Subject: Servo motor for our retrofit range

Hello,

We sell drives and motors online to workshops that refit machine tools and packaging lines. We need a permanent-magnet synchronous servo motor with an optical encoder and no holding brake, 10,000 a year. A braked version may follow, so please leave room for one.

It must hold 17.5 N m at standstill, give 66 N m for short starts, and sustain at least 12 N m at 4,500 rpm, in air of 40 °C. Belts and pinions pull the middle of the shaft end sideways with 1,200 N and push it inwards with 250 N. The bearings should last 20,000 hours at top speed. Coolant spray is common, so IP65. Storage goes down to -20 °C.

The motor bolts to existing machines: 140 mm square flange, pilot 130 j6 by 3.5 mm, four 11 mm holes on a 165 mm circle, shaft end 32 k6 by 58 mm with a 10 mm keyway and an M12 centre thread. With its connectors the motor may reach 400 mm behind the mounting face and 225 mm from the underside of the flange to the top. Covers lie above, so cables leave to the rear. One person hangs it in place, so 22 kg at most.

Our drive runs from 400 V and gives 16 A continuously and 70 A briefly. It reads a KTY84 temperature sensor, and an encoder with 2,048 sine and cosine periods a turn at 1 V and absolute position over RS-485, which it feeds with 7 to 12 V. Its cables end in M40 power and M23 signal plugs.

Most returns today are dented shaft ends and connectors full of packing dust. Motors travel as single parcels; they must arrive clean and unmarked.

We aim at a factory cost of €450. The maker builds electric machines. Tooling may cost €600,000 over three years, and a motor may take 90 minutes of hand work at most.

Regards,
Product management, drives

---

## What the shaft, the heat and the space ask

The 1,200 N acts 29 mm in front of the mounting face. With bearing centres 21 and 264.5 mm behind it, the front bearing carries 1,200 × 293.5 / 243.5 = 1,446 N and the rear one 246 N.

Heat sets the continuous torque and the magnetic circuit sets the peak. The flange limits the diameter, so torque has to come from length, of which there is 400 mm.

Tooling spread over 30,000 motors is €20 each. That pays for dies where they replace machining or hand work.

## Fitting the torque behind a 140 mm flange

| Choice | Taken | Alternative | Why the alternative loses |
|---|---|---|---|
| Active length | 150 mm stack | 100 mm stack | 1.5 times the current for the same torque; copper loss rises from 130 to about 210 W, on a shorter frame |
| Winding | 12 slots, 8 poles, a coil on each tooth | coils spanning a pole | end turns of about 58 mm instead of 25 mm; 18% more copper and loss |
| Frame | extruded length, bored | die-cast frame | 1.5° of draft over 226 mm adds 6 mm a side, in a 140 mm square |
| Cooling | bare frame | fan | needs its own supply, and standstill loss is within what the frame sheds |
| Connectors | swivelling elbows pointing back | upright | plug and cable would leave upwards, into the machine's covers |
| Encoder | own bearings, torque arm | disc straight on the motor shaft | steel and aluminium differ by about 0.25 mm over 270 mm and 80 °C; the optical gap is 0.45 mm |

The stator is 122 mm across with a 74 mm bore. The rotor measures 72.8 mm over its band, which leaves 0.6 mm of running gap. Shear in the gap is T / (2πr²L): 14 kPa at 17.5 N m and 53 kPa at 66 N m, both usual for such motors.

## A winding for 16 A and 400 V

Each tooth carries 34 turns of 1.3 mm copper. A phase has two parallel paths of two coils. At an estimated 1.23 N m/A, 17.5 N m takes 14.2 A, or 7.1 A in each wire: 5.3 A/mm². Phase resistance hot is about 0.22 ohm, so the loss is 3 × 14.2² × 0.22, about 130 W.

At 75 V per 1,000 rpm the motor generates 338 V at 4,500 rpm. That leaves little voltage for peak torque at top speed, so the 66 N m belongs to starts.

At 12 N m and 4,500 rpm, copper loses 61 W and iron an estimated 140 W. Frame and flange should shed about 250 W at 100 °C. The other 49 W must cover eddy losses and the friction of seal and bearings, still to be worked out.

The housing is heated to 160 °C and shrunk over the stator with 0.2 mm of interference. At 100 °C the largest bore keeps 0.05 mm, about 3 MPa: 0.1 × 3 MPa × 57,500 mm² × 0.061 m gives about 1,050 N m against 66. No pin is needed.

## Keeping 24 magnets on at 4,500 rpm

Three rows of eight magnets are turned 5° from one another to cancel cogging. Two opposed keys set the angles and share the torque with a press fit.

A 28.5 g magnet pulls outwards with about 215 N. Eight of them put 8 × 215 / 2π = 274 N into a band section of 20 mm², or 14 MPa. Aramid tape bears over 1,000 MPa, and unlike a steel sleeve it has no eddy currents. Two stainless rings clamp the band's edges.

## Shaft and bearings

At the output keyway the shaft keeps a 27 mm round core. Peak torque gives 17 MPa of shear there and the side load 14 MPa of bending, together 33 MPa before notch effects. The core's opposed keyways see 32 MPa. Trebled for notches, about 100 MPa stays below C45's fatigue limit of about 250 MPa.

The front 6208 locates the shaft, so heat growth goes rearwards. The rear 6205 slides against a wave spring of 105 to 175 N. Under about 1,480 N with the rotor's weight, a 30 kN bearing lasts (30 / 1.48)³ = 8,300 million turns, about 30,000 hours. The 250 N thrust, 0.17 of that load, is too small to count. Grease is the tighter limit: at 105 °C lithium grease would fall far short, so polyurea is specified.

Four M5 screws hold each shield. At 5 kN each and a friction of 0.1 they pass 4 × 500 N × 0.071 m = 142 N m.

## An encoder in 105 °C air

The encoder sits in a 1:10 taper in the shaft. A sheet-steel arm stops its body from turning but lets it follow the shaft. Three turned lengths, held to ±0.03 mm, set the detector's gap. Lamp, socket and plug are rated to 125 °C.

## Pieces and processes

| Pieces | Material | Process |
|---|---|---|
| Housing | aluminium 6063-T6 | extruded, sawn, bored, tapped, painted; one profile throughout |
| Shields, lid | aluminium A380 | die-cast with draft; seats turned |
| Stator, rotor sheets | M270-35A, M400-50A | progressive dies; bonding varnish |
| Coils | enamelled copper | needle-wound; a 3 mm lane stays open |
| Slot liners, wedges | PPSU | extruded, cut |
| End insulators | PPS-GF40 | moulded |
| Shaft | steel C45 | turned, milled, ground |
| Rotor end plates, band rings | stainless 303, 304 | turned |
| Bearing retainer | steel S235 | stamped, zinc plated |
| Encoder body; spindle and disc hub | aluminium 6061-T6; stainless 303 | turned |
| Torque arm | stainless 301 | stamped |
| Encoder board | FR4, four layers | etched, placed |
| Encoder guard, lead grommet, shaft cap | PBT-GF30, silicone, LDPE | moulded |
| Labels | PET | die-cut |

Bearings, magnets, band tape, keys, seals, springs, retaining rings, screws, connectors, code disc and lamp are bought.

## Leads and sealing

Phase and sensor leads pass through a cast way into the power elbow. A partition separates them from the encoder's eight wires. Half a turn of slack behind the winding lets the connector insert come out of its elbow. An FKM lip seal runs on the shaft at 9.4 m/s, and O-rings close both shields, the lid and both connector feet. At that speed the lip needs grease and a track hardened to about 55 HRC; neither is in the model yet.

## Assembly and service

1. Stack, line, wind and impregnate the stator; shrink on the housing.
2. Press the rows on the shaft, bond the magnets, band, balance.
3. Clamp the front bearing in the flange shield, press in the rotor, and guide both into the stator.
4. Draw the leads through the rear shield and screw it down; fit the elbows.
5. Mount the encoder, plug it in, close the lid.
6. Cap the shaft and both connectors.

For service, four screws free the lid, and two notches take a blade. A jacking thread draws the encoder out of its taper.

## Check against the brief

| Target | Verdict |
|---|---|
| 17.5 N m at standstill, 12 N m at 4,500 rpm | to be tested; estimated 17.5 and 14 N m |
| 66 N m for starts | to be tested; about 60 A, at which the hot magnets' demagnetisation has to be worked out |
| 16 A, 70 A, 400 V | to be tested; 14.2 A, 60 A, 338 V hot and an estimated 370 V cold |
| 1,200 N and 250 N | met for the shaft and its bearings; the cast shield is to be load-tested; inward thrust above the spring's force shifts the shaft by the front bearing's end play |
| 20,000 h | fatigue met, 30,000 h; grease to be tested, estimated 27,000 h |
| IP65, -20 °C | to be tested |
| Flange, shaft and plug interfaces | met in size; the buyer has yet to confirm the plugs' contact layouts; the pilot is held to j6, +14 to −11 µm, as js6 could fall 1.5 µm below it |
| Encoder and sensor signals | to be tested |
| 400 mm long, 225 mm high | met: 350.5 and 201.5 mm over the caps; both connectors point to the rear |
| 22 kg | to be weighed; 18 kg aimed at, a tally of parts gives about 19 kg |
| Room for a brake | a 32 mm shaft seat is free over 43 mm, inside wires about 68 mm across; the brake's fit isn't proven, and a larger one needs a longer housing and shaft |
| Clean, unmarked arrival | three caps fitted; the parcel's padding isn't drawn yet; dust and parcel drop to be tested |
| €450, €600,000, 90 minutes | not costed; extrusion, castings, stamped sheets and machine winding serve them; quotes and work times must be added up before release |

Weak spots remain. The encoder's chips have little temperature in hand: their own heating must be worked out, and higher-rated ones chosen if it is too much. The band rings' interference needs samples. The shields' spigots have play, up to 0.05 mm off centre in a 0.6 mm gap, and the end insulators have sharp inside corners, which need radii before the mould is cut.

design.py (build123d, millimetres) builds the pieces and their assembly, and ends with product, the parts list, where each made piece names the folder of its shop programs. Its other words: bodies: what moves as one, the first standing still; joins: how the copies of a body hold; joints: a tree, each at 0 in the pose drawn; loose: taken away before the rest moves; flexible: thin and springy; cables: drawn only; order: each copy with the way it comes from, and how far; show: about six seconds of the product at work; stands: false if it is held, hung or bolted down; mounted: what a wall, door or bench holds; in_place: wound, tied or threaded where it sits; yearly: how many are made in a year; spec: the ratings, loads, sizes and flows of such a product; drives: what moves each axis; tools: tool points with their payload; tolerances: datums, sizes and fits that matter, by piece. Part 1 of 3:

FILE: design.py
"""Permanent-magnet synchronous servo motor: 140 mm flange, 17.5 N m, 12 slots, 8 poles, optical encoder, no brake."""
import functools
import math

from build123d import *


# Stations along the shaft, from the flange face; the drive end is positive
AXIS_HEIGHT = 70
HOUSING_FRONT, HOUSING_REAR = -18, -244
STACK_FRONT, STACK_LENGTH = -52, 150
STACK_REAR, STACK_MIDDLE = STACK_FRONT - STACK_LENGTH, STACK_FRONT - STACK_LENGTH / 2
FRONT_BEARING_AT, REAR_BEARING_AT = -12, -257  # their front faces; the braked version has its brake before the rear one

# Fits and casting practice
SLIP, BEARING_PRESS, CORE_PRESS = 0.04, 0.012, 0.05  # on the diameter
REAR_BEARING_PRESS = 0.006  # on the diameter, the middle of k5
STATOR_SHRINK = 0.2  # the housing goes on at 160 C; in the largest bore 0.05 is left at 100 C, which holds 1000 N m
LID_SLIP, BOND_GAP, BAND_SHRINK = 0.12, 0.03, 0.09  # on the diameter
LEAD_IN, STOCK, RACE_PLAY, RUN_OUT = 0.5, 0.5, 0.05, 0.05
DRAFT, CORE_DRAFT, CAST_FILLET, RIB = 1.5, 2.5, 1.5, 3

# Standard parts: bore, outside, width; O-rings: bore, cord
FRONT_BEARING, REAR_BEARING, ENCODER_BEARING = (40, 80, 18), (25, 52, 15), (12, 21, 5)  # 6208, 6205, 6801
SEAL, SEAL_AT = (40, 55, 7), -2  # DIN 3760; its seat lets the spread circlip pass
SHAFT_RING_GROOVE, SHAFT_RING_T, SHAFT_RING_SLOT = 37.5, 1.75, 1.85  # DIN 471 40
CORE_RING_GROOVE, CORE_RING_T, CORE_RING_SLOT = 34, 1.75, 1.85  # DIN 471 36
WAVE_SPRING, ENCODER_SPRING, WAVE_BITE = (44, 51.5, 0.6, 4), (17.5, 20.7, 0.25, 3), 0.1  # bore, outside, strip, waves; they stand 3.6 and 1.7 high when free
CREEP_ORING, CREEP_GROOVE_AT, CREEP_GROOVE_D = (51.5, 1.5), 16, 54.6  # squeezed 13%: the rear outer ring slides, but doesn't creep round
FRONT_ORING, REAR_ORING, LID_ORING, POWER_ORING, FEEDBACK_ORING = (116, 2), (129, 1.5), (96, 1.5), (30, 2), (19, 1.5)
GLAND_DEPTH, GLAND_WIDTH = 0.8, 1.4  # O-ring grooves, in cords
OUTPUT_KEY_W, OUTPUT_KEYWAY_DEPTH = 10, 5  # DIN 6885 for 30 to 38 mm shafts
CORE_KEY_W, CORE_KEYWAY_DEPTH, CORE_NOTCH_W, CORE_NOTCH_DEPTH = 6, 3.5, 6.2, 2.8  # DIN 6885 6 x 6
PITCH = {3: 0.5, 4: 0.7, 5: 0.8, 12: 1.75}
TAP_DRILL = {3: 2.5, 4: 3.3, 5: 4.2, 12: 10.2}
CLEARANCE = {3: 3.4, 4: 4.5, 5: 5.5}
CAP_HEAD = {3: (5.5, 2.5), 4: (7, 3), 5: (8.5, 4)}  # ISO 4762: head, key
DRILL_POINT = 140

# Housing
FRAME, CHANNEL_AT, CHANNEL_R, EDGE_R = 140, 46, 9, 0.8
HOUSING_LENGTH = HOUSING_FRONT - HOUSING_REAR
GROOVE_W, GROOVES = 4, ((30, 4), (36, 3), (42, 4))  # distance from the middle of a side, depth
EXTRUDED_BORE, FRONT_REGISTER, STATOR_D, STATOR_WAY, REAR_REGISTER = 118, 120, 122, 123, 132
STATOR_SHOULDER, STATOR_WAY_LENGTH, REAR_REGISTER_LENGTH, ORING_LEAD = HOUSING_FRONT - STACK_FRONT, 32, 9, (0.6, 1.5)
SHIELD_SCREWS = [(x, y) for x in (-61.5, 61.5) for y in (-36, 36)]
SHIELD_THREAD, SHIELD_DRILL = 14, 17  # depths
SPIGOT_LENGTH, SPIGOT_GROOVE_AT = 8, 3

FLANGE_T, FLANGE_R = 16, 15
PILOT_D, PILOT_H, MOUNT_CIRCLE, MOUNT_HOLE = 130, 3.5, 165, 11
COUNTERBORE_D, COUNTERBORE_DEPTH = 9.5, 10
DISH_R, DISH_DEPTH, FRONT_WALL, SEAL_BOSS_R = 59.5, 4.5, 4, 32
SEAL_BOSS_AT = -1.5  # behind the shaft's shoulder, so that a hub drawn home runs clear
FRONT_HUB_R, FRONT_SPIGOT_INSIDE_R, FRONT_RIB_END, FRONT_RIBS = 45, 55.5, -22, 8
RETAINER_D, RETAINER_T, RETAINER_BOSS_D, RETAINER_SCREW_R = 105, 3, 8, 45.5
BOSS_CORE_D, BOSS_CORE_DEPTH = 6.5, 12.5
RETAINER_SCREWS = [(RETAINER_SCREW_R, 45 + 90 * k) for k in range(4)]  # radius and angle: the heads lie between the coils
RETAINER_NIP = 0.2  # the outer ring stands so far out of the hub, and the retainer clamps it
FRONT_BEARING_BACK = FRONT_BEARING_AT - FRONT_BEARING[2]
FRONT_HUB_END = FRONT_BEARING_BACK + RETAINER_NIP
SEAL_STOP_D, SEAL_STOP_T, FRONT_SHOULDER_D = 53, 1.5, 73
CORNER_POCKET_R, CORNER_POCKET_W, CORNER_POCKET_ARC, CORNER_POCKET_DEPTH = 12, 4.5, 126, 11  # round each mounting hole
SIDE_POCKETS, SIDE_POCKET_LENGTHS, SIDE_POCKET_RING = 131.5, (58, 78), 64.6

# Rear shield, measured rearward from its seat; +x is the label side
PLATE_T, PAD_T, PAD_FROM = 4, 8, 28.5
PAD_BOSS_AT, PAD_BOSS_R = (51, 22), 3.5
CHAMBER_LENGTH, CHAMBER_ROOT_R, CHAMBER_R = 56, 54.5, 53
EAR_AT, EAR_R, EAR_TAPER, EAR_FLANK, EAR_BLEND = 40, 5.5, 3, 12, 2
LID_SCREWS = [(x, y) for x in (-EAR_AT, EAR_AT) for y in (-EAR_AT, EAR_AT)]
PLATFORM_W, PLATFORM_LENGTH = 84, 45
LUG_W, LUG_LENGTH, LUG_SLOT, LUG_CHAMFER = 17.5, 29, 5.6, 1.5  # slotted lugs take the nuts of a fan cowl
LUG_NUT_W, LUG_NUT_T, LUG_NUT_AT = 9.5, 8, 61
ELBOW_AT, POWER_X, FEEDBACK_X = 25, -20, 28
POWER_PORT, FEEDBACK_PORT = 28.5, 18
SEAT_RELIEF = (14.5, 1.2)  # width and depth of the trough between the two elbows' seats
REAR_SPIGOT_INSIDE_R, BRAKE_ROOM_R, BULKHEAD_AT, BULKHEAD_T = 62.5, 50, 12, 3.5
REAR_HUB_R, REAR_HUB_END, SPRING_SEAT, REAR_HUB_HOLE = 30.5, 33.5, 30.4, 40
LID_REGISTER, LID_REGISTER_DEPTH = 99, 7
PRY_NOTCHES, PRY_NOTCH_D, PRY_NOTCH_DEPTH = ((57, 105), (57, 285)), 12, 1.2  # radius and angle; a blade lifts the lid there
PASSAGE_R, PASSAGE_FLOOR, PASSAGE_W, PASSAGE_END, PARTITION = (32, 62.4), 21, 78, 40.5, 4.8  # cast ways for the leads, one under each elbow
WINDOW_AT, WINDOW = 40.7, (15, 8)  # for the encoder's lead
GROMMET_RIM, GROMMET_T, GROMMET_SQUEEZE, GROMMET_HOLE, GROMMET_SLIT = 1, 1.5, 0.3, 4.2, 0.8
PLATFORM_CORNER, CORNER_CORE_AT, CORNER_CORE_D, CORNER_CORE_DEPTHS = ((13, 67.7), (39.3, 67.7), (39.3, 56)), (37.5, 58.3), 4.6, (16, 10)
PLATFORM_POCKETS, PLATFORM_RECESS, EAR_CORE_D = ((1, 10), (-1, 4.5)), 3.5, 8.5  # side and depth of the pockets in its front
ARM_BOSS_X, ARM_BOSS_D, ARM_SEAT, REAR_RIB_END, REAR_RIBS = 33.5, 7, 35, 30, (207, 250, 290, 333)
EARTH_AT, EARTH_SEAT, EARTH_BOSS_D = (-40, -9), 6, 8.5
M4_THREAD, M4_DRILL, M3_THREAD, M3_DRILL = 8, 9.5, 6.5, 8  # depths
FOOT_THREAD, FOOT_DRILL = 7.2, 8.4  # the power elbow's holes stop short of the passages
CORED_LEAD = 2.7  # depth in drill diameters

# Lid
LID_FLANGE_T, LID_DEPTH, LID_CROWN_R, LID_CROWN_TOP_R, LID_EDGE_R = 4, 9, 50.5, 49, 2.5
LID_WALL, LID_SPIGOT, LID_GROOVE_AT, LID_INSIDE_R = 2.5, 6, 2.2, 46

# Stator
SLOTS, STATOR_BORE = 12, 74
STATOR_SHEET, STATOR_SHEET_COUNT = 0.35, 420  # thin, for 300 Hz; with their bonding varnish they are baked between stops to the stack's length
TOOTH_W, TOOTH_ROOT, SLOT_FLOOR, SLOT_OPENING, SLOT_R, TIP_BEND = 10, 39.4, 54.5, 3.5, 1, 60
LINER_T, LINER_CUFF, LINER_OPENING = 0.5, 2.5, 3.5  # the cuff gives 3 of creepage from wire to steel
WEDGE_W, WEDGE_T, WEDGE_LENGTH = 6.4, 0.8, 166
INSULATOR_D, INSULATOR_BORE, INSULATOR_T, INSULATOR_H, SADDLE_R = 117, 75, 1.6, 12.5, 4.8
SADDLE_H = LINER_CUFF + TOOTH_W / 2 + LINER_T
# 34 turns a tooth, two teeth in series and two such paths side by side: hot, 1.23 N m/A and 75 V at 1000 rpm
WIRE_D, WIRE_PITCH, CROSSOVER_RISE, LAYERS = 1.38, 1.4, 1.2, (10, 8, 8, 6, 2)  # a lane of 3 stays free for the winder's needle, which is 2.4 wide
LAYER_PITCH, LAYER_STARTS = WIRE_PITCH * math.sin(math.radians(60)), (0, 8.5, 1, 8.5, 7)  # each layer lies in the grooves of the last, and starts so many pitches from the tooth's tip
COPPER_D = 1.3  # under the grade 2 enamel; the coil is drawn over it
COIL_AT, COIL_LEAD = TOOTH_ROOT + LINER_T + WIRE_D / 2, 24

# Rotor
POLES, ROWS, SKEW = 8, 3, 5  # three rows, 5 degrees apart, cancel the cogging
CORE_FLAT, CORE_SEAT, CORE_HOLE, CORE_HOLE_AT, CORE_NIB = 32, 36, 6, 26, 1
ROTOR_SHEET, ROW_SHEETS = 0.5, 98  # with their bonding varnish they are baked between stops to the row's length
ROTOR_SHEET_COUNT = ROWS * ROW_SHEETS
CORE_KEY_TURNS = (0, 180)  # two keys face each other, so that keys, keyways and notches balance
CORE_NOTCHES = (135 - SKEW, 0, 225 + SKEW)  # each row takes the keys in another pair of notches
CORE_LEAD = 12  # so much of the seat under the last row is a slip fit, on which each row finds the keys before it is pressed
MAGNET_W, MAGNET_T, MAGNET_CROWN, MAGNET_GAP = 24, 4, 30, 0.2
ROW_LENGTH, ROTOR_R = STACK_LENGTH / ROWS, CORE_FLAT + MAGNET_T
BAND_T, BAND_EDGE = 0.4, 9  # leaves a running gap of 0.6
END_PLATE_T, END_RIM_R, END_RIM_INSIDE_R, END_RIM_H = 3, 35, 32, 10
BAND_RING_H, BAND_RING_T = 6.5, 1
END_HUB_T = END_PLATE_T + 2
CORE_RING_ROOM = 0.4  # the ring finds its groove behind the longest three rows
CORE_RING_AT = STACK_REAR - END_HUB_T - CORE_RING_ROOM

# Shaft; the end is DIN 748 32 k6 x 58
SHAFT_END_D, SHAFT_END_LENGTH = 32, 58
COLLAR_D, BRAKE_SEAT_D, SHAFT_REAR, SHOULDER_R, SHAFT_CHAMFER = 48, 32, -273, 0.6, 1
OUTPUT_KEY_LENGTH, CORE_KEY_LENGTH = 45, 140  # the output key is fitted with the coupling
CORE_KEY_AT = STACK_REAR + LEAD_IN + CORE_KEY_LENGTH / 2
CENTRE_THREAD, CENTRE_DRILL, CENTRE_MOUTH = 28, 36, 18  # DIN 332 D M12
TAPER_D, TAPER, TAPER_DEPTH, TAPER_THREAD, TAPER_DRILL, TAPER_MOUTH = 9.25, 0.1, 12, 22, 25, 10.5  # 1:10 encoder taper behind a 60 degree centre
CAP_D, CAP_LENGTH, CAP_TIP, CAP_R, CAP_DRAFT = 34.5, 59, 62, 6, 0.55
CAP_WALL, CAP_RIBS, CAP_RIB_AT, CAP_RIB_R, CAP_RIB_LENGTH = 1, 6, 16.5, 0.8, 20  # the ribs stand 0.3 into the shaft

# Encoder, measured rearward from the body's foot
ARM_T, ARM_RING, ARM_TAB_W, ARM_SCREW_R = 0.3, (22.5, 28), 7, 15.5
ARM_BLADE_W, ARM_BLADE_LENGTH, ARM_YOKE_W, ARM_POST, ARM_BLEND = 1.2, 18, 14, ((14, 21), (28.5, 14)), 0.8
ENCODER_AT = HOUSING_REAR - ARM_SEAT - ARM_T
ENCODER_D, ENCODER_FOOT_D, ENCODER_FOOT_H, ENCODER_FLOOR, ENCODER_ROOM_D = 56, 39, 3, 12, 39
ENCODER_LIP_D, ENCODER_LIP_T = 19, 1
ENCODER_BEARINGS_AT = (ENCODER_LIP_T, ENCODER_FLOOR - ENCODER_BEARING[2])
ENCODER_SPRING_ROOM = ENCODER_FLOOR - ENCODER_LIP_T - 2 * ENCODER_BEARING[2]
SPINDLE_COLLAR_D, SPINDLE_COLLAR_T, SPINDLE_END, SPINDLE_SCREW_SEAT, SPINDLE_BORE = 14, 2, 14.5, 4, 7.3
JACK_D, JACK_PITCH, JACK_THREAD = 8, 0.75, 5
DISC_HUB_D, DISC_AT, DISC_D, DISC_BORE, DISC_T, TRACK_R = 21, 13.5, 33, 15, 1, 14.5
DISC_PILOT = DISC_BORE - 0.2  # the play is the room to centre the track, which the bore of the glass doesn't follow
DETECTOR_H, DETECTOR_GAP = 0.95, 0.45  # the chip on its solder under the board, and the air between its window and the disc's chrome side
ENCODER_H = DISC_AT + DISC_T + DETECTOR_GAP + DETECTOR_H
GAP_BAND = 0.03  # plus or minus, on each turned length that sets that gap
BOARD_TURN, BOARD_T, BOARD_D, BOARD_HOLE, BOARD_SCREW_R, BOARD_SCREW_HOLE = 45, 1.6, 56, 8.5, 23, 3.2
BOARD_SCREW_ANGLES, GUARD_SCREW_ANGLES = (50, 230), (130, 300)
DOWEL, DOWEL_PRESS, DOWEL_PLAY, DOWEL_DRILL, BOARD_DOWELS = (2.5, 6), 0.02, 0.1, 6, ((24, 75), (24, 268))  # diameter and length; radius and angle
LAMP_CAN_D, LAMP_CAN_H, LAMP_LENS_D, LAMP_H, LAMP_FLANGE_D, LAMP_FLANGE_T, LAMP_TAB, LAMP_LEADS, LAMP_LEAD_TURN = 4.7, 4.5, 4, 6, 5.4, 0.4, 1, 2.5, 135  # TO-46 with a lens
LAMP_HOLE, LAMP_SEAT, LAMP_WIRE_R, LAMP_WAY, LAMP_CHANNEL = 4.8, 6, 23.5, 4.5, 6
LAMP_AT = LAMP_SEAT - LAMP_FLANGE_T
SOCKET_AT, SOCKET, PLUG, PLUG_PITCH, PLUG_WAYS = 20.7, (9.4, 20, 6.4), (12, 17.6, 4.4), 2, 8  # Molex DuraClik ISL, rated to 125 C
GUARD_WALL, GUARD_H, GUARD_NOTCH_PLAY, GUARD_DRAFT, GUARD_WELL = 1.5, 7.2, 1.2, 4, 7

# Elbows, from the middle of each foot; they point to -x
POWER_FOOT, POWER_FOOT_T, POWER_HOLES, POWER_COLLAR_D, POWER_COLLAR_H = 40, 4, 32, 37.5, 19
POWER_NECK_D, POWER_AXIS, POWER_HEAD_W, POWER_HEAD_FROM, POWER_TOP = 27, 40, 33, 38, 58
POWER_RING_D, POWER_RINGS = 29, ((0.4, 2.4), (3.2, 1.6))  # swivel rings on the neck: height above the collar, width
POWER_NOSE_AT, POWER_BOSS_AT, POWER_BOSS_R, POWER_BARREL_D, POWER_SEAM_AT, POWER_SEAM_SLOPE = 14.5, -22.5, 4, 38, -35, 24
POWER_SHOULDER, POWER_MOUTH, POWER_THREAD_D, POWER_CAP_D, POWER_CAP_LENGTH = -54, -80, 39, 41, 27.5  # M40 x 1.5 at its pitch diameter
POWER_INSERT_D, POWER_INSERT_AT, INSERT_LENGTH = 33, -44, 12
POWER_PIN_R, POWER_PIN_ANGLES, AUXILIARY_PIN_ANGLES = 8, {"U": 110, "V": 20, "W": 290, "PE": 200}, {"T1": 65, "T2": 155, "BR+": 245, "BR-": 335}
POWER_PIN, AUXILIARY_PIN, SIGNAL_PIN, PIN_TAIL = (3.6, 32), (2, 28), (1, 22), 4  # diameter, length
FEEDBACK_FOOT, FEEDBACK_FOOT_T, FEEDBACK_SEAT_T, FEEDBACK_HOLES, FEEDBACK_NECK_D = 25, 6.5, 3.5, 19.8, 21
FEEDBACK_W, FEEDBACK_FROM, FEEDBACK_TOP, FEEDBACK_AXIS = 27, 9, 38.5, 25.5
FEEDBACK_FLUTE_R, COVER_SCREW_AT, COVER_SCREW_HEAD = 3, (4, 9.8), (3.6, 1.4)
FEEDBACK_SHOULDER, FEEDBACK_MOUTH, FEEDBACK_THREAD_D, FEEDBACK_CAP_D, FEEDBACK_CAP_LENGTH = -24, -42, 23, 25, 19.5  # M23 x 1
FEEDBACK_INSERT_D, FEEDBACK_INSERT_AT, FEEDBACK_PIN_R = 19, -22, 5
SEAM = 0.4

# Wiring
EARTH_LUG_T, EARTH_LUG_LENGTH, EARTH_BARREL_D, LOCK_WASHER_T = 0.8, 15, 4, 0.5
SENSOR, SPLICE_D, SPLICE_LENGTH, SPLICE_GRIP = (8, 4, 2), 5.5, 6, 2.4
PHASE_WIRE, LINK_WIRE, SENSOR_WIRE, SIGNAL_WIRE, LAMP_WIRE = 3, 1.9, 1.2, 1.2, 0.5  # over their insulation
LINK_RISE, LINK_BOW, STAR_LINK_R, JUMPER_R, JUMPER_RISES = 7, 0.6, (57, 54), 35, (11.6, 9.3, 7)  # behind the ends of the coils
SLACK_RISE, SLACK_RADII, SLACK_END = 15.5, (54, 49.5, 45), 70  # the phase leads' half turn of slack, and the angle where it ends
BUNDLE = 0.85  # width of the bundle in a neck, against the circle of its contacts

# Labels
LABEL, LABEL_AT, LABEL_T, LABEL_R = (16, 16), (-235, 19.5), 0.1, 1
RATING_PLATE, RATING_PLATE_AT = (80, 40), (-190, 0)

BELOW, ABOVE = (Align.CENTER, Align.CENTER, Align.MAX), (Align.CENTER, Align.CENTER, Align.MIN)


def tan(degrees):
    return math.tan(math.radians(degrees))


def polar(radius, degrees):
    return radius * math.cos(math.radians(degrees)), radius * math.sin(math.radians(degrees))


def square_pattern(side):
    return [(x * side / 2, y * side / 2) for x, y in ((-1, -1), (1, -1), (1, 1), (-1, 1))]


def outline(points, plane=Plane.XY):
    """A face through (u, v) corners; a third number rounds that corner."""
    anticlockwise = sum(a[0] * b[1] - a[1] * b[0] for a, b in zip(points, points[1:] + points[:1])) > 0
    with BuildSketch() as face:
        with BuildLine():
            Polyline(*[p[:2] for p in (points if anticlockwise else points[::-1])], close=True)
        make_face()
        for u, v, radius in (p for p in points if len(p) == 3):
            fillet(face.vertices().sort_by_distance((u, v, 0))[0], radius)
    return plane * face.sketch.face()


def section(points):
    """Half a section through (radius, z) corners, to be revolved about Z."""
    return outline(points, Plane.XZ)


def sharp_corners(face):
    corners = []
    for edges in (loop.order_edges() for loop in face.wires()):
        corners += [edge @ 0 for before, edge in zip([edges[-1], *edges], edges) if (before % 1).get_angle(edge % 0) > 1]
    return [face.vertices().sort_by_distance(corner)[0] for corner in corners]


@functools.cache
def tapped_hole(size, thread, drilled):
    """The room of a blind tapped hole, down from z = 0."""
    core = TAP_DRILL[size] / 2
    with BuildPart() as hole:
        revolve(section([(0, 0), (size / 2, 0), (size / 2, -thread), (core, -thread), (core, -drilled), (0, -drilled - core / tan(DRILL_POINT / 2))]), Axis.Z)
    return hole.part


def spigot_corners(register, length, groove_at, cord, seat=0, play=SLIP):
    """A spigot that points to -z from its seat, with its O-ring groove and lead-in."""
    r, root, far = (register - play) / 2, register / 2 - GLAND_DEPTH * cord, groove_at + GLAND_WIDTH * cord
    return [(r, seat), (r, seat - groove_at), (root, seat - groove_at), (root, seat - far), (r, seat - far), (r, seat - length + LEAD_IN), (r - LEAD_IN, seat - length)]


@functools.cache
def frame_outline():
    """The square of the frame with a channel at each corner for the mounting screws."""
    with BuildSketch() as frame:
        Rectangle(FRAME, FRAME)
        with Locations(*square_pattern(FRAME)):
            RectangleRounded(FRAME - 2 * CHANNEL_AT, FRAME - 2 * CHANNEL_AT, CHANNEL_R, mode=Mode.SUBTRACT)
    return frame.sketch.face()


@functools.cache
def housing_profile():
    with BuildSketch() as profile:
        add(frame_outline())
        for offset, depth in GROOVES:
            with PolarLocations(FRAME / 2, 4), Locations((0, offset), (0, -offset)):
                SlotOverall(2 * depth, GROOVE_W, mode=Mode.SUBTRACT)
        fillet([v for v in profile.vertices() if max(abs(v.X), abs(v.Y)) > FRAME / 2 - 0.01], EDGE_R)
    return profile.sketch.face()


def housing_bore():
    """From the front face to the rear one: front register, stator seat, the stator's way in, rear register."""
    front, seat, way, rear, (wide, deep) = FRONT_REGISTER / 2, STATOR_D / 2, STATOR_WAY / 2, REAR_REGISTER / 2, ORING_LEAD
    step, register = HOUSING_LENGTH - STATOR_WAY_LENGTH, HOUSING_LENGTH - REAR_REGISTER_LENGTH
    return [(front + wide, 0), (front, deep), (front, STATOR_SHOULDER), (seat, STATOR_SHOULDER), (seat, step - deep), (way, step),
            (way, register), (rear, register), (rear, HOUSING_LENGTH - deep), (rear + wide, HOUSING_LENGTH)]


def make_housing():
    with BuildPart() as housing:
        extrude(housing_profile(), HOUSING_LENGTH)
        revolve(section([(0, 0), *housing_bore(), (0, HOUSING_LENGTH)]), Axis.Z, mode=Mode.SUBTRACT)
        with Locations(Rot(180, 0, 0), Pos(0, 0, HOUSING_LENGTH)), Locations(*SHIELD_SCREWS):
            add(tapped_hole(5, SHIELD_THREAD, SHIELD_DRILL), mode=Mode.SUBTRACT)
    return housing.part


@functools.cache
def flange_casting():
    seat, floor = HOUSING_FRONT - STOCK, -DISH_DEPTH - FRONT_WALL
    spigot_end, hub_end, top = seat - SPIGOT_LENGTH, FRONT_HUB_END - STOCK, PILOT_H + STOCK
    stop, shoulder = SEAL_AT - SEAL[2], FRONT_BEARING_AT - STOCK
    relief, boss = stop - SEAL_STOP_T - STOCK, SEAL_BOSS_AT + STOCK
    screws = [polar(*at) for at in RETAINER_SCREWS]
    with BuildPart() as casting:
        with BuildSketch(Plane.XY.offset(-FLANGE_T)):
            RectangleRounded(FRAME, FRAME, FLANGE_R)
        extrude(amount=FLANGE_T + STOCK, taper=DRAFT)
        fillet(casting.edges().group_by(Axis.Z)[-1], CAST_FILLET)
        extrude(Pos(0, 0, -FLANGE_T) * -frame_outline(), -FLANGE_T - seat, taper=DRAFT)
        # A pocket round the spigot, which the housing covers
        with BuildSketch(Plane.XY.offset(seat)):
            Circle(SIDE_POCKET_RING)
            RectangleRounded(SIDE_POCKETS, SIDE_POCKET_LENGTHS[0], 3)
            RectangleRounded(SIDE_POCKET_LENGTHS[1], SIDE_POCKETS, 3)
            fillet([v for v in vertices() if abs(math.hypot(v.X, v.Y) - SIDE_POCKET_RING) < 0.01], 2)
        extrude(amount=floor + 1.5 - seat, taper=CORE_DRAFT, mode=Mode.SUBTRACT)
        with Locations((0, 0, spigot_end)):
            Cone(FRONT_REGISTER / 2 + 0.3, FRONT_REGISTER / 2 + 0.3 - spigot_end * tan(DRAFT), -spigot_end, align=ABOVE)
        # Pilot, dished face and seal boss
        Cone(PILOT_D / 2 + STOCK + 0.2, PILOT_D / 2 + STOCK, top, align=ABOVE)
        revolve(section([(0, boss), (SEAL_BOSS_R, boss), (SEAL_BOSS_R + 1, -DISH_DEPTH, CAST_FILLET), (DISH_R - 1, -DISH_DEPTH, CAST_FILLET), (DISH_R, top), (0, top)]), Axis.Z, mode=Mode.SUBTRACT)
        # Bearing hub, with ribbed pockets between it and the spigot
        hub_root = FRONT_HUB_R + (spigot_end - hub_end) * tan(CORE_DRAFT)
        with Locations((0, 0, spigot_end)):
            Cone(FRONT_HUB_R, hub_root, spigot_end - hub_end, align=BELOW)
        lean = (floor - spigot_end) * tan(CORE_DRAFT)
        revolve(section([(hub_root, spigot_end), (hub_root + lean, floor, CAST_FILLET), (FRONT_SPIGOT_INSIDE_R - lean, floor, CAST_FILLET), (FRONT_SPIGOT_INSIDE_R, spigot_end)]), Axis.Z, mode=Mode.SUBTRACT)
        with BuildSketch(Plane.XY.offset(floor).reverse()):
            with PolarLocations((FRONT_HUB_R + FRONT_SPIGOT_INSIDE_R) / 2, FRONT_RIBS):
                Rectangle(FRONT_SPIGOT_INSIDE_R - FRONT_HUB_R + 4, RIB + 1)
        extrude(amount=floor - FRONT_RIB_END, taper=CORE_DRAFT)
        # Bosses for the retainer's screws, cored from both sides
        with Locations(Pos(0, 0, hub_end) * Rot(180, 0, 0)), Locations(*screws):
            Cone(RETAINER_BOSS_D / 2 + (floor + 1 - hub_end) * tan(CORE_DRAFT), RETAINER_BOSS_D / 2, floor + 1 - hub_end, align=BELOW)
            add(cored_lead(4), mode=Mode.SUBTRACT)
        with Locations((0, 0, -DISH_DEPTH)), Locations(*screws):
            Cone(BOSS_CORE_D / 2 - BOSS_CORE_DEPTH * tan(CORE_DRAFT + 1), BOSS_CORE_D / 2, BOSS_CORE_DEPTH, align=BELOW, mode=Mode.SUBTRACT)
        # Cored bore
        seal, neck, bearing = SEAL[1] / 2 - STOCK, SEAL_STOP_D / 2 - STOCK, FRONT_BEARING[1] / 2 - STOCK
        revolve(section([(0, boss), (seal, boss), (neck, stop), (neck - 0.2, relief), (FRONT_SHOULDER_D / 2 - 0.7, relief, 0.8), (FRONT_SHOULDER_D / 2 - STOCK, shoulder),
                         (bearing - 0.6, shoulder, 1), (bearing + 0.2, hub_end), (0, hub_end)]), Axis.Z, mode=Mode.SUBTRACT)
        # Cored mounting holes and the pockets that lighten the corners
        with Locations((0, 0, STOCK)), PolarLocations(MOUNT_CIRCLE / 2, 4, 45):
            Cone(MOUNT_HOLE / 2 - 1, MOUNT_HOLE / 2 - 0.3, FLANGE_T + STOCK, align=BELOW, mode=Mode.SUBTRACT)
        with BuildSketch(Plane.XY.offset(STOCK).reverse()):
            with PolarLocations(MOUNT_CIRCLE / 2, 4, 45):
                SlotArc(Edge.make_circle(CORNER_POCKET_R, start_angle=180 - CORNER_POCKET_ARC / 2, end_angle=180 + CORNER_POCKET_ARC / 2), CORNER_POCKET_W)
        extrude(amount=CORNER_POCKET_DEPTH + STOCK, taper=CORE_DRAFT, mode=Mode.SUBTRACT)
        with Locations((0, 0, STOCK)), Locations(*SHIELD_SCREWS):
            Cone(COUNTERBORE_D / 2 - 0.9, COUNTERBORE_D / 2 - 0.3, COUNTERBORE_DEPTH, align=BELOW, mode=Mode.SUBTRACT)
    return casting.part


def flange_bearing_bore():
    """From the hub's end forward: bearing seat, shoulder, relief and the seal's stop."""
    seat, stop = FRONT_BEARING[1] / 2, SEAL_AT - SEAL[2]
    return [(seat + 1, FRONT_HUB_END), (seat, FRONT_HUB_END + 1), (seat, FRONT_BEARING_AT), (FRONT_SHOULDER_D / 2, FRONT_BEARING_AT),
            (FRONT_SHOULDER_D / 2, stop - SEAL_STOP_T), (SEAL_STOP_D / 2, stop - SEAL_STOP_T), (SEAL_STOP_D / 2, stop)]


def flange_seal_bore():
    return [(SEAL[1] / 2 + LEAD_IN, SEAL_BOSS_AT), (SEAL[1] / 2, SEAL_BOSS_AT - 2 * LEAD_IN), (SEAL[1] / 2, SEAL_AT - SEAL[2])]


def make_flange_shield():
    with BuildPart() as shield:
        add(flange_casting())
        revolve(section([(FRAME, 0), (PILOT_D / 2, 0), (PILOT_D / 2, PILOT_H - LEAD_IN), (PILOT_D / 2 - LEAD_IN, PILOT_H), (FRONT_HUB_R, PILOT_H), (FRONT_HUB_R, SEAL_BOSS_AT), (0, SEAL_BOSS_AT), (0, 10), (FRAME, 10)]), Axis.Z, mode=Mode.SUBTRACT)
        spigot = spigot_corners(FRONT_REGISTER, SPIGOT_LENGTH, SPIGOT_GROOVE_AT, FRONT_ORING[1], HOUSING_FRONT)
        between = FRONT_SPIGOT_INSIDE_R - 2
        revolve(section([(FRAME, HOUSING_FRONT), *spigot, (between, spigot[-1][1]), (between, FRONT_HUB_END), *flange_bearing_bore(), *flange_seal_bore()[::-1], (0, 0), (0, -50), (FRAME, -50)]), Axis.Z, mode=Mode.SUBTRACT)
        with Locations(Pos(0, 0, FRONT_HUB_END) * Rot(180, 0, 0)), Locations(*(polar(*at) for at in RETAINER_SCREWS)):
            add(tapped_hole(4, M4_THREAD, M4_DRILL), mode=Mode.SUBTRACT)
        with PolarLocations(MOUNT_CIRCLE / 2, 4, 45):
            Hole(MOUNT_HOLE / 2)
        with Locations(*SHIELD_SCREWS):
            CounterBoreHole(CLEARANCE[5] / 2, COUNTERBORE_D / 2, COUNTERBORE_DEPTH)
    return shield.part


def make_bearing_retainer():
    """Four screws draw it onto the locating bearing's outer ring with about 4 kN."""
    with BuildPart() as retainer:
        Cylinder(RETAINER_D / 2, RETAINER_T, align=ABOVE)
        Hole(FRONT_SHOULDER_D / 2)
        with Locations(*(polar(*at) for at in RETAINER_SCREWS)):
            Hole(CLEARANCE[4] / 2)
    return retainer.part


def ear_faces(radius, z):
    """Four ribs on the diagonals, each round about a lid screw, with flanks that run into the chamber."""
    apex, root = EAR_AT * math.sqrt(2) + radius / math.sin(math.radians(EAR_FLANK)), CHAMBER_R - 8
    half = (apex - root) * tan(EAR_FLANK)
    return [Pos(0, 0, z) * Rot(0, 0, 45 + 90 * k) * outline([(root, -half), (apex, 0, radius), (root, half)]) for k in range(4)]


def eared_drum(low, high, root_r, rim_r, ear_r):
    """A drafted drum with the four ears blended into it."""
    with BuildPart() as drum:
        with Locations((0, 0, low)):
            Cone(root_r, rim_r, high - low, align=ABOVE, rotation=(0, 0, 45))
        extrude(ear_faces(ear_r, low), high - low, taper=EAR_TAPER)
        fillet([e for e in drum.edges() if low + 1 < e.center().Z < high - 1 and math.hypot(e.center().X, e.center().Y) < root_r], EAR_BLEND)
    return drum.part


def passage_faces(z):
    """The two ways under the platform, with a partition between them."""
    with BuildSketch() as ways:
        with Locations((0, PASSAGE_FLOOR)):
            Rectangle(PASSAGE_W, FRAME, align=(Align.CENTER, Align.MIN))
        Circle(PASSAGE_R[1], mode=Mode.INTERSECT)
        Circle(PASSAGE_R[0], mode=Mode.SUBTRACT)
        with Locations((POWER_X + POWER_HOLES / 2, 0)):
            Rectangle(PARTITION, 2 * FRAME, mode=Mode.SUBTRACT)
        fillet(ways.vertices(), CAST_FILLET + 1)
    return [Pos(0, 0, z) * face for face in ways.sketch.faces()]


def cored_lead(size):
    """The pin that starts a tapped hole, down from z = 0."""
    with BuildPart() as pin:
        Cone(TAP_DRILL[size] / 2 - 0.4, TAP_DRILL[size] / 2 + 0.1, CORED_LEAD * TAP_DRILL[size], align=BELOW)
    return pin.part


def pad_boss():
    """A round boss at the chamber's root, beside a screw pad."""
    with BuildPart() as boss:
        revolve(section([(0, 0), (PAD_BOSS_R, 0), (PAD_BOSS_R - 0.4, PAD_T - PLATE_T, CAST_FILLET), (0, PAD_T - PLATE_T)]), Axis.Z)
    return boss.part


PLATFORM = Plane((0, FRAME / 2, ELBOW_AT), x_dir=(1, 0, 0), z_dir=(0, 1, 0))


@functools.cache
def elbow_ports():
    """The two tapered ways down from the platform, and the leads of the screw holes round them."""
    with BuildPart() as ports:
        for x, d, depth in ((POWER_X, POWER_PORT, 22), (FEEDBACK_X, FEEDBACK_PORT, 23)):
            with Locations(PLATFORM), Locations((x, 0, 2)):
                Cone(d / 2 - (depth + 2) * tan(DRAFT), d / 2, depth + 2, align=BELOW)
        for x, holes, size in ((POWER_X, POWER_HOLES, 4), (FEEDBACK_X, FEEDBACK_HOLES, 3)):
            with Locations(PLATFORM), Locations((x, 0, 1.2)), Locations(*square_pattern(holes)):
                add(cored_lead(size))
    return ports.part


@functools.cache
def rear_casting():
    """As the two die halves form it; a slide opens the elbow ports."""
    rim, floor, spigot_end = CHAMBER_LENGTH + STOCK, BULKHEAD_AT + BULKHEAD_T, -SPIGOT_LENGTH - STOCK
    with BuildPart() as casting:
        # Plate, thinned between the screw pads on three sides
        extrude(Pos(0, 0, -STOCK) * frame_outline(), PAD_T + STOCK, taper=DRAFT)
        with BuildSketch(Plane.XY.offset(PAD_T)):
            with PolarLocations(FRAME / 2 - 10, 3, 180, 270):
                Rectangle(40, 2 * PAD_FROM)
        extrude(amount=PLATE_T - PAD_T, taper=5, mode=Mode.SUBTRACT)
        with BuildSketch(Plane.XY.offset(-STOCK)):
            with Locations((0, FRAME / 2 + 0.8)):
                Rectangle(PLATFORM_W, FRAME / 2 - EAR_AT + 2, align=(Align.CENTER, Align.MAX))
        extrude(amount=PLATFORM_LENGTH + STOCK, taper=0.7)
        with BuildSketch(Plane.XY.offset(PLATFORM_LENGTH)):
            with Locations(((POWER_X + POWER_FOOT / 2 + FEEDBACK_X - FEEDBACK_FOOT / 2) / 2, FRAME / 2 - SEAT_RELIEF[1])):
                RectangleRounded(SEAT_RELIEF[0], 6, 1, align=(Align.CENTER, Align.MIN))
        extrude(amount=PLATE_T - PLATFORM_LENGTH, taper=0.7, mode=Mode.SUBTRACT)
        # Chamber, ears, lugs and spigot
        add(eared_drum(PLATE_T, rim, CHAMBER_ROOT_R, CHAMBER_R, EAR_R + (CHAMBER_LENGTH - PLATE_T) * tan(EAR_TAPER)))
        with BuildSketch(Plane.XY.offset(PLATE_T)):
            with PolarLocations(FRAME / 2 - 0.3, 3, 180, 270):
                RectangleRounded(20, LUG_W, EDGE_R, align=(Align.MAX, Align.CENTER))
        extrude(amount=LUG_LENGTH - PLATE_T, taper=1)
        tip = section([(FRAME / 2 - LUG_CHAMFER - 1, LUG_LENGTH), (FRAME / 2, LUG_LENGTH - LUG_CHAMFER - 1), (FRAME / 2, LUG_LENGTH)])
        extrude([Rot(0, 0, turn) * tip for turn in (0, 180, 270)], LUG_W, both=True, mode=Mode.SUBTRACT)
        with Locations((0, 0, PLATE_T)), GridLocations(2 * PAD_BOSS_AT[0], 2 * PAD_BOSS_AT[1], 2, 2):
            add(pad_boss())
        with BuildSketch(Plane.XY.offset(LUG_LENGTH)):
            with PolarLocations(LUG_NUT_AT, 3, 180, 270):
                RectangleRounded(LUG_NUT_T + 1, LUG_NUT_W + 1, 1.2)
                Rectangle(12, LUG_SLOT + 1, align=(Align.MIN, Align.CENTER))
        extrude(amount=PAD_T - LUG_LENGTH, taper=DRAFT, mode=Mode.SUBTRACT)
        with Locations((0, 0, -STOCK)):
            Cone(REAR_REGISTER / 2 + STOCK, REAR_REGISTER / 2 + STOCK + 0.3, SPIGOT_LENGTH, align=BELOW)
        # Motor side, bearing pocket and encoder chamber
        bearing, hole, register = REAR_BEARING[1] / 2 - STOCK, REAR_HUB_HOLE / 2, LID_REGISTER / 2 - STOCK
        revolve(section([(0, spigot_end), (REAR_SPIGOT_INSIDE_R + 0.4, spigot_end), (REAR_SPIGOT_INSIDE_R, -STOCK), (BRAKE_ROOM_R + 0.6, -STOCK), (BRAKE_ROOM_R, BULKHEAD_AT, CAST_FILLET),
                         (bearing + 0.2, BULKHEAD_AT), (bearing - 0.5, SPRING_SEAT - STOCK, 1), (hole, SPRING_SEAT - STOCK), (hole + 0.3, REAR_HUB_END), (REAR_HUB_R, REAR_HUB_END, 1),
                         (REAR_HUB_R + 0.8, floor, CAST_FILLET), (register - 1, floor, CAST_FILLET), (register + 0.1, rim), (0, rim)]), Axis.Z, mode=Mode.SUBTRACT)
        # Ribs, torque arm bosses and earth boss
        with BuildSketch(Plane.XY.offset(floor - 1)):
            with Locations(*(Rot(0, 0, angle) for angle in REAR_RIBS)), Locations((REAR_HUB_R - 2, 0)):
                Rectangle(register - REAR_HUB_R + 4, RIB + 1, align=(Align.MIN, Align.CENTER))
        extrude(amount=REAR_RIB_END - floor + 1, taper=CORE_DRAFT)
        with Locations((ARM_BOSS_X, 0, ARM_SEAT + STOCK), (-ARM_BOSS_X, 0, ARM_SEAT + STOCK)):
            Cone(ARM_BOSS_D / 2 + 0.6, ARM_BOSS_D / 2, ARM_SEAT - floor + 1, align=BELOW)
        with Locations((*EARTH_AT, BULKHEAD_AT + 1)):
            Cone(EARTH_BOSS_D / 2, EARTH_BOSS_D / 2 + 0.3, BULKHEAD_AT + 1 - EARTH_SEAT, align=BELOW)
            Cone(EARTH_BOSS_D / 2, EARTH_BOSS_D / 2 - 0.6, EARTH_SEAT + M4_DRILL + 2 - BULKHEAD_AT, align=ABOVE)
        # Lead passages under their hood, and the window to the encoder
        with BuildSketch(Plane.XY.offset(floor - 1)):
            with Locations((0, PASSAGE_FLOOR - RIB)):
                Rectangle(FRAME, FRAME, align=(Align.CENTER, Align.MIN))
            Circle(CHAMBER_R - 1, mode=Mode.INTERSECT)
            Circle(REAR_HUB_R - 1.5, mode=Mode.SUBTRACT)
        extrude(amount=PASSAGE_END + RIB - floor + 1, taper=DRAFT)
        extrude(passage_faces(-STOCK), PASSAGE_END + STOCK, taper=1.1, mode=Mode.SUBTRACT)
        with BuildSketch(Plane.XY.offset(PASSAGE_END + RIB)):
            with Locations(Rot(0, 0, BOARD_TURN) * Pos(WINDOW_AT, 0)):
                SlotOverall(*WINDOW, rotation=90)
        extrude(amount=-RIB, taper=5, mode=Mode.SUBTRACT)
        # Cores that lighten the ears and the platform's corners
        with Locations((0, 0, -STOCK)), Locations(*LID_SCREWS):
            Cone(EAR_CORE_D / 2, EAR_CORE_D / 2 - 1.3, PASSAGE_END + STOCK, align=ABOVE, mode=Mode.SUBTRACT)
        with Locations((0, 0, rim)), Locations(*LID_SCREWS):
            add(cored_lead(4), mode=Mode.SUBTRACT)
        corner = lambda side, z: outline([(side * x, y, 1.4) for x, y in PLATFORM_CORNER], Plane.XY.offset(z))
        for side, depth in PLATFORM_POCKETS:
            extrude(corner(side, -STOCK), depth + STOCK, taper=CORE_DRAFT + 1, mode=Mode.SUBTRACT)
        extrude(corner(1, PLATFORM_LENGTH), -PLATFORM_RECESS, taper=2 * CORE_DRAFT, mode=Mode.SUBTRACT)
        for end, depth in zip((Pos(0, 0, -STOCK) * Rot(0, 180, 0), Pos(0, 0, PLATFORM_LENGTH)), CORNER_CORE_DEPTHS):
            with Locations(end), Locations((0, CORNER_CORE_AT[1])), GridLocations(2 * CORNER_CORE_AT[0], 0, 2, 1):
                Cone(CORNER_CORE_D / 2 - depth * tan(CORE_DRAFT), CORNER_CORE_D / 2, depth, align=BELOW, mode=Mode.SUBTRACT)
    return casting.part


def rear_bearing_bore():
    seat = REAR_BEARING[1] / 2
    return [(seat + LEAD_IN, BULKHEAD_AT), (seat, BULKHEAD_AT + LEAD_IN), (seat, SPRING_SEAT)]


def lid_register_bore():
    return [(LID_REGISTER / 2 + ORING_LEAD[0], CHAMBER_LENGTH), (LID_REGISTER / 2, CHAMBER_LENGTH - ORING_LEAD[1]), (LID_REGISTER / 2, CHAMBER_LENGTH - LID_REGISTER_DEPTH)]

def make_rear_shield():
    with BuildPart() as shield:
        add(rear_casting())
        add(elbow_ports(), mode=Mode.SUBTRACT)
        revolve(section([(FRAME, 0), *spigot_corners(REAR_REGISTER, SPIGOT_LENGTH, SPIGOT_GROOVE_AT, REAR_ORING[1]), (0, -SPIGOT_LENGTH), (0, -20), (FRAME, -20)]), Axis.Z, mode=Mode.SUBTRACT)
        revolve(section([(0, BULKHEAD_AT), *rear_bearing_bore(), (0, SPRING_SEAT)]), Axis.Z, mode=Mode.SUBTRACT)
        revolve(section([(FRAME, CHAMBER_LENGTH), *lid_register_bore(), (0, CHAMBER_LENGTH - LID_REGISTER_DEPTH), (0, CHAMBER_LENGTH + 5), (FRAME, CHAMBER_LENGTH + 5)]), Axis.Z, mode=Mode.SUBTRACT)
        with Locations((0, 0, CREEP_GROOVE_AT)):
            Cylinder(CREEP_GROOVE_D / 2, GLAND_WIDTH * CREEP_ORING[1], align=ABOVE, mode=Mode.SUBTRACT)
        with Locations(*(polar(*at) + (CHAMBER_LENGTH,) for at in PRY_NOTCHES)):
            Hole(PRY_NOTCH_D / 2, PRY_NOTCH_DEPTH)
        with Locations(*SHIELD_SCREWS):
            Hole(CLEARANCE[5] / 2, PAD_T + 1)
        with Locations((0, 0, CHAMBER_LENGTH)), Locations(*LID_SCREWS):
            add(tapped_hole(4, M4_THREAD, M4_DRILL), mode=Mode.SUBTRACT)
        with Locations((ARM_BOSS_X, 0, ARM_SEAT), (-ARM_BOSS_X, 0, ARM_SEAT)):
            Cylinder(ARM_BOSS_D / 2 + 1, 2, align=ABOVE, mode=Mode.SUBTRACT)
            add(tapped_hole(3, M3_THREAD, M3_DRILL), mode=Mode.SUBTRACT)
        with Locations(Pos(*EARTH_AT, EARTH_SEAT) * Rot(180, 0, 0)):
            add(tapped_hole(4, M4_THREAD, M4_DRILL), mode=Mode.SUBTRACT)
        with Locations(PLATFORM):
            Box(FRAME, FRAME, 5, align=ABOVE, mode=Mode.SUBTRACT)
            with Locations((POWER_X, 0)), Locations(*square_pattern(POWER_HOLES)):
                add(tapped_hole(4, FOOT_THREAD, FOOT_DRILL), mode=Mode.SUBTRACT)
            with Locations((FEEDBACK_X, 0)), Locations(*square_pattern(FEEDBACK_HOLES)):
                add(tapped_hole(3, M3_THREAD, M3_DRILL), mode=Mode.SUBTRACT)
    return shield.part


@functools.cache
def lid_casting():
    spigot, end = LID_REGISTER / 2 + STOCK, -LID_SPIGOT - STOCK
    with BuildPart() as casting:
        add(eared_drum(-STOCK, LID_FLANGE_T, CHAMBER_R, CHAMBER_R - 0.3, EAR_R))
        revolve(section([(0, end), (spigot, end), (spigot + 0.3, -STOCK), (CHAMBER_R - 1, LID_FLANGE_T), (LID_CROWN_R, LID_FLANGE_T, 0.8), (LID_CROWN_TOP_R, LID_DEPTH, LID_EDGE_R), (0, LID_DEPTH)]), Axis.Z)
        revolve(section([(0, end), (LID_INSIDE_R, end), (LID_INSIDE_R - 0.6, LID_DEPTH - LID_WALL, CAST_FILLET), (0, LID_DEPTH - LID_WALL)]), Axis.Z, mode=Mode.SUBTRACT)
    return casting.part


def make_lid():
    with BuildPart() as lid:
        add(lid_casting())
        revolve(section([(FRAME, 0), *spigot_corners(LID_REGISTER, LID_SPIGOT, LID_GROOVE_AT, LID_ORING[1], play=LID_SLIP), (0, -LID_SPIGOT), (0, -20), (FRAME, -20)]), Axis.Z, mode=Mode.SUBTRACT)
        with Locations(*LID_SCREWS):
            Hole(CLEARANCE[4] / 2)
    return lid.part


def slot_corners():
    """A slot about +y between parallel-sided teeth, closed to a point under its opening."""
    half = math.radians(180 / SLOTS)
    floor = SLOT_FLOOR * math.tan(half) - TOOTH_W / 2 / math.cos(half)
    x, y = TOOTH_ROOT * math.sin(half) - TOOTH_W / 2 * math.cos(half), TOOTH_ROOT * math.cos(half) + TOOTH_W / 2 * math.sin(half)
    return [(0, y - x / tan(TIP_BEND + 180 / SLOTS)), (x, y, SLOT_R), (floor, SLOT_FLOOR, SLOT_R), (-floor, SLOT_FLOOR, SLOT_R), (-x, y, SLOT_R)]


def slotted_ring(outside, bore):
    with BuildSketch() as ring:
        Circle(outside / 2)
        Circle(bore / 2, mode=Mode.SUBTRACT)
        with PolarLocations(0, SLOTS, 180 / SLOTS):
            add(outline(slot_corners()), mode=Mode.SUBTRACT)
        with PolarLocations(STATOR_BORE / 2, SLOTS, 180 / SLOTS):
            Rectangle(6, SLOT_OPENING, mode=Mode.SUBTRACT)
    return ring.sketch.face()


def make_stator_lamination():
    with BuildPart() as lamination:
        extrude(slotted_ring(STATOR_D + STATOR_SHRINK, STATOR_BORE), STATOR_SHEET)
    return lamination.part


def make_slot_liner():
    with BuildPart() as liner:
        with BuildSketch():
            with Locations((0, -SLOT_FLOOR)):
                add(outline(slot_corners()))
            offset(amount=-LINER_T, mode=Mode.SUBTRACT)
            with Locations((0, STATOR_BORE / 2 - SLOT_FLOOR)):
                Rectangle(LINER_OPENING, 6, mode=Mode.SUBTRACT)
        extrude(amount=STACK_LENGTH + 2 * LINER_CUFF)
    return liner.part


def make_slot_wedge():
    """Its foot lies on the liner's lips and shuts the slot's mouth; its fin parts the two phases."""
    slope, half, fin = 90 - TIP_BEND - 180 / SLOTS, WEDGE_W / 2, WEDGE_T / 2
    keel = slot_corners()[0][1] + LINER_T / math.cos(math.radians(slope)) - SLOT_FLOOR
    side = [(half, keel + half * tan(slope), 0.3), (half, keel + half * tan(slope) + WEDGE_T, 0.3), (fin, keel + fin * tan(slope) + WEDGE_T, 0.4), (fin, -LINER_T - 0.1, 0.3)]
    with BuildPart() as wedge:
        extrude(outline([(0, keel, 2), *side, *((-x, y, r) for x, y, r in side[::-1])]), WEDGE_LENGTH)
    return wedge.part


def make_end_insulator():
    wall, lean = INSULATOR_D / 2 - 0.5, (INSULATOR_H - INSULATOR_T) * tan(1)
    teeth = [Rot(0, 0, 360 / SLOTS * k) for k in range(SLOTS)]
    arch = lambda r, foot, x: outline([(-r, foot), (r, foot), (r - 0.2, SADDLE_H, r - 0.4), (0.2 - r, SADDLE_H, r - 0.4)], Plane.YZ.offset(x))
    with BuildPart() as insulator:
        extrude(slotted_ring(INSULATOR_D, INSULATOR_BORE), INSULATOR_T)
        # Outer wall, a hollow saddle on each tooth and a flag on each tooth tip
        revolve(section([(wall - 2, INSULATOR_T), (wall, INSULATOR_T), (wall - lean, INSULATOR_H), (wall - 2 + lean, INSULATOR_H)]), Axis.Z)
        extrude([tooth * arch(SADDLE_R, INSULATOR_T, TOOTH_ROOT - 0.5) for tooth in teeth], wall - TOOTH_ROOT - 0.5)
        with BuildSketch(Plane.XY.offset(INSULATOR_T)):
            with PolarLocations(TOOTH_ROOT - 0.1, SLOTS):
                Rectangle(INSULATOR_T, TOOTH_W, align=(Align.MAX, Align.CENTER))
        extrude(amount=INSULATOR_H - INSULATOR_T, taper=1)
        with BuildSketch():
            with PolarLocations((TOOTH_ROOT + wall - 2) / 2, SLOTS):
                RectangleRounded(wall - TOOTH_ROOT - 2, 2 * (SADDLE_R - 1.2), 2)
        extrude(amount=SADDLE_H - 2, taper=12, mode=Mode.SUBTRACT)
    return insulator.part


def coil_legs():
    """The straight runs of the wire in the order of winding, each from start to end: x across the tooth, y outward, z to the rear, where the wire crosses over and both leads come out."""
    places, legs = [], []
    for layer, (turns, place) in enumerate(zip(LAYERS, LAYER_STARTS)):
        places += [(layer, place - k if layer % 2 else place + k) for k in range(turns)]
    end, lead = STACK_LENGTH / 2 + LINER_CUFF, STACK_LENGTH / 2 + COIL_LEAD
    # Where the wire passes over several turns to start a layer, it already crosses at that layer's height
    rear = [lead, *(end + (2 * b[0] if abs(a[1] - b[1]) > 1 else a[0] + b[0]) * CROSSOVER_RISE for a, b in zip(places, places[1:])), lead]
    for (layer, place), start, finish in zip(places, rear, rear[1:]):
        x, y = TOOTH_W / 2 + LINER_T + WIRE_D / 2 + layer * LAYER_PITCH, place * WIRE_PITCH
        legs += [(Vector(x, y, start), Vector(x, y, -end)), (Vector(-x, y, -end), Vector(-x, y, finish))]
    return legs


def make_coil():
    legs = coil_legs()
    with BuildPart() as coil:
        with BuildLine() as path:
            for start, end in legs:
                Line(start, end)
            for (start, end), (onward, _) in zip(legs, legs[1:]):
                TangentArc(end, onward, tangent=(end - start).normalized())
        with BuildSketch(Plane(legs[0][0])):
            Circle(WIRE_D / 2)
        sweep(path=path.wire())
    return coil.part


def make_rotor_lamination():
    with BuildPart() as lamination:
        with BuildSketch():
            RegularPolygon(CORE_FLAT, POLES, major_radius=False)
            with PolarLocations(CORE_FLAT / math.cos(math.pi / POLES), POLES):
                RectangleRounded(2 * CORE_NIB, 2 * CORE_NIB, 0.4)
            Circle(CORE_SEAT / 2, mode=Mode.SUBTRACT)
            with PolarLocations(CORE_HOLE_AT, POLES, 180 / POLES):
                Circle(CORE_HOLE / 2, mode=Mode.SUBTRACT)
            with Locations(*(Rot(0, 0, angle) for angle in CORE_NOTCHES)), PolarLocations(CORE_SEAT / 2, len(CORE_KEY_TURNS)):
                RectangleRounded(2 * CORE_NOTCH_DEPTH, CORE_NOTCH_W, 0.3, mode=Mode.SUBTRACT)
        extrude(amount=ROTOR_SHEET)
    return lamination.part


def make_magnet():
    with BuildPart() as magnet:
        with BuildSketch():
            with Locations((MAGNET_T - MAGNET_CROWN, 0)):
                Circle(MAGNET_CROWN)
            Rectangle(2 * MAGNET_T, MAGNET_W, align=(Align.MIN, Align.CENTER), mode=Mode.INTERSECT)
        extrude(amount=ROW_LENGTH - MAGNET_GAP)
    return magnet.part


def make_rotor_end_plate():
    """Its open web is the balancing plane: a hole of 5, 4 deep at radius 28, takes off 17 g mm."""
    bore = CORE_SEAT / 2
    with BuildPart() as plate:
        revolve(section([(bore + 0.8, 0), (ROTOR_R, 0), (ROTOR_R, END_PLATE_T - 1), (END_RIM_R, END_PLATE_T + 1), (END_RIM_R, END_RIM_H), (END_RIM_INSIDE_R, END_RIM_H),
                         (END_RIM_INSIDE_R, END_HUB_T, 0.8), (bore + 0.8, END_HUB_T), (bore, END_HUB_T - 0.8), (bore, 0.8)]), Axis.Z)
    return plate.part


def make_rotor_band():
    end = STACK_LENGTH / 2
    half = [(ROTOR_R, end + END_PLATE_T - 1), (END_RIM_R, end + END_PLATE_T + 1), (END_RIM_R, end + BAND_EDGE)]
    inside = [(r, -z) for r, z in half[::-1]] + half
    with BuildPart() as band:
        revolve(section(inside + [(r + BAND_T, z) for r, z in inside[::-1]]), Axis.Z)
    return band.part


def band_ring_bore():
    """From the mouth to the lip."""
    grip = END_RIM_R + BAND_T - BAND_SHRINK / 2
    return [(grip + 0.3, BAND_RING_T - BAND_RING_H), (grip, BAND_RING_T - BAND_RING_H + 0.6), (grip, 0), (END_RIM_INSIDE_R, 0), (END_RIM_INSIDE_R, BAND_RING_T)]


def make_band_ring():
    with BuildPart() as ring:
        revolve(section([*band_ring_bore(), (ROTOR_R + BAND_T, BAND_RING_T), (ROTOR_R + BAND_T, BAND_RING_T - BAND_RING_H)]), Axis.Z)
    return ring.part


def shaft_front_corners():
    """From the drive end to the collar."""
    end, seat, collar, shoulder = (SHAFT_END_D + BEARING_PRESS) / 2, (FRONT_BEARING[0] + BEARING_PRESS) / 2, COLLAR_D / 2, FRONT_BEARING_BACK
    return [(end - SHAFT_CHAMFER, SHAFT_END_LENGTH), (end, SHAFT_END_LENGTH - SHAFT_CHAMFER), (end, 0, SHOULDER_R), (seat - LEAD_IN, 0), (seat, -1.5), (seat, shoulder, SHOULDER_R), (collar - 0.3, shoulder), (collar, shoulder - 0.3)]


def shaft_rear_corners():
    """From the encoder end to the collar."""
    seat, brake, core, collar = (REAR_BEARING[0] + REAR_BEARING_PRESS) / 2, BRAKE_SEAT_D / 2, (CORE_SEAT + CORE_PRESS) / 2, COLLAR_D / 2
    core_end, shoulder, lead = CORE_RING_AT - 6, STACK_FRONT + END_HUB_T, (CORE_SEAT - SLIP) / 2
    return [(seat - LEAD_IN, SHAFT_REAR), (seat, SHAFT_REAR + 1), (seat, REAR_BEARING_AT, SHOULDER_R), (brake - 0.3, REAR_BEARING_AT), (brake, REAR_BEARING_AT + 0.3), (brake, core_end, SHOULDER_R),
            (lead - LEAD_IN, core_end), (lead, core_end + 1.5), (lead, STACK_REAR + CORE_LEAD - 1), (core, STACK_REAR + CORE_LEAD),
            (core, shoulder, SHOULDER_R), (collar - 0.3, shoulder), (collar, shoulder + 0.3)]


# Seat, middle, length, width, depth and turn about the shaft
KEYWAYS = [(SHAFT_END_D, SHAFT_END_LENGTH / 2, OUTPUT_KEY_LENGTH, OUTPUT_KEY_W, OUTPUT_KEYWAY_DEPTH, 0),
           *((CORE_SEAT, CORE_KEY_AT, CORE_KEY_LENGTH, CORE_KEY_W, CORE_KEYWAY_DEPTH, turn) for turn in CORE_KEY_TURNS)]


def make_shaft():
    with BuildPart() as shaft:
        revolve(section([(0, SHAFT_END_LENGTH), *shaft_front_corners(), *shaft_rear_corners()[::-1], (0, SHAFT_REAR)]), Axis.Z)
        for groove, start, slot in ((SHAFT_RING_GROOVE, FRONT_BEARING_AT, SHAFT_RING_SLOT), (CORE_RING_GROOVE, CORE_RING_AT, -CORE_RING_SLOT)):
            revolve(section([(groove / 2, start), (COLLAR_D, start), (COLLAR_D, start + slot), (groove / 2, start + slot)]), Axis.Z, mode=Mode.SUBTRACT)
        with Locations((0, 0, SHAFT_END_LENGTH)):
            add(tapped_hole(12, CENTRE_THREAD, CENTRE_DRILL), mode=Mode.SUBTRACT)
            Cone(0, CENTRE_MOUTH / 2, CENTRE_MOUTH / 2 / tan(30), align=BELOW, mode=Mode.SUBTRACT)
        with Locations(Pos(0, 0, SHAFT_REAR) * Rot(180, 0, 0)):
            add(tapped_hole(4, TAPER_THREAD, TAPER_DRILL), mode=Mode.SUBTRACT)
            Cone((TAPER_D - TAPER * TAPER_DEPTH) / 2, TAPER_D / 2, TAPER_DEPTH, align=BELOW, mode=Mode.SUBTRACT)
            Cone(0, TAPER_MOUTH / 2, TAPER_MOUTH / 2 / tan(30), align=BELOW, mode=Mode.SUBTRACT)
        for seat, middle, length, width, depth, turn in KEYWAYS:
            with BuildSketch(Plane((*polar(seat / 2 - depth, 90 + turn), middle), x_dir=(0, 0, 1), z_dir=(*polar(1, 90 + turn), 0))):
                SlotOverall(length, width)
            extrude(amount=2 * depth, mode=Mode.SUBTRACT)
    return shaft.part


def make_core_key():
    with BuildPart() as key:
        with BuildSketch(Plane.ZX):
            SlotOverall(CORE_KEY_LENGTH - 0.2, CORE_KEY_W)
        extrude(amount=CORE_KEY_W)
    return key.part
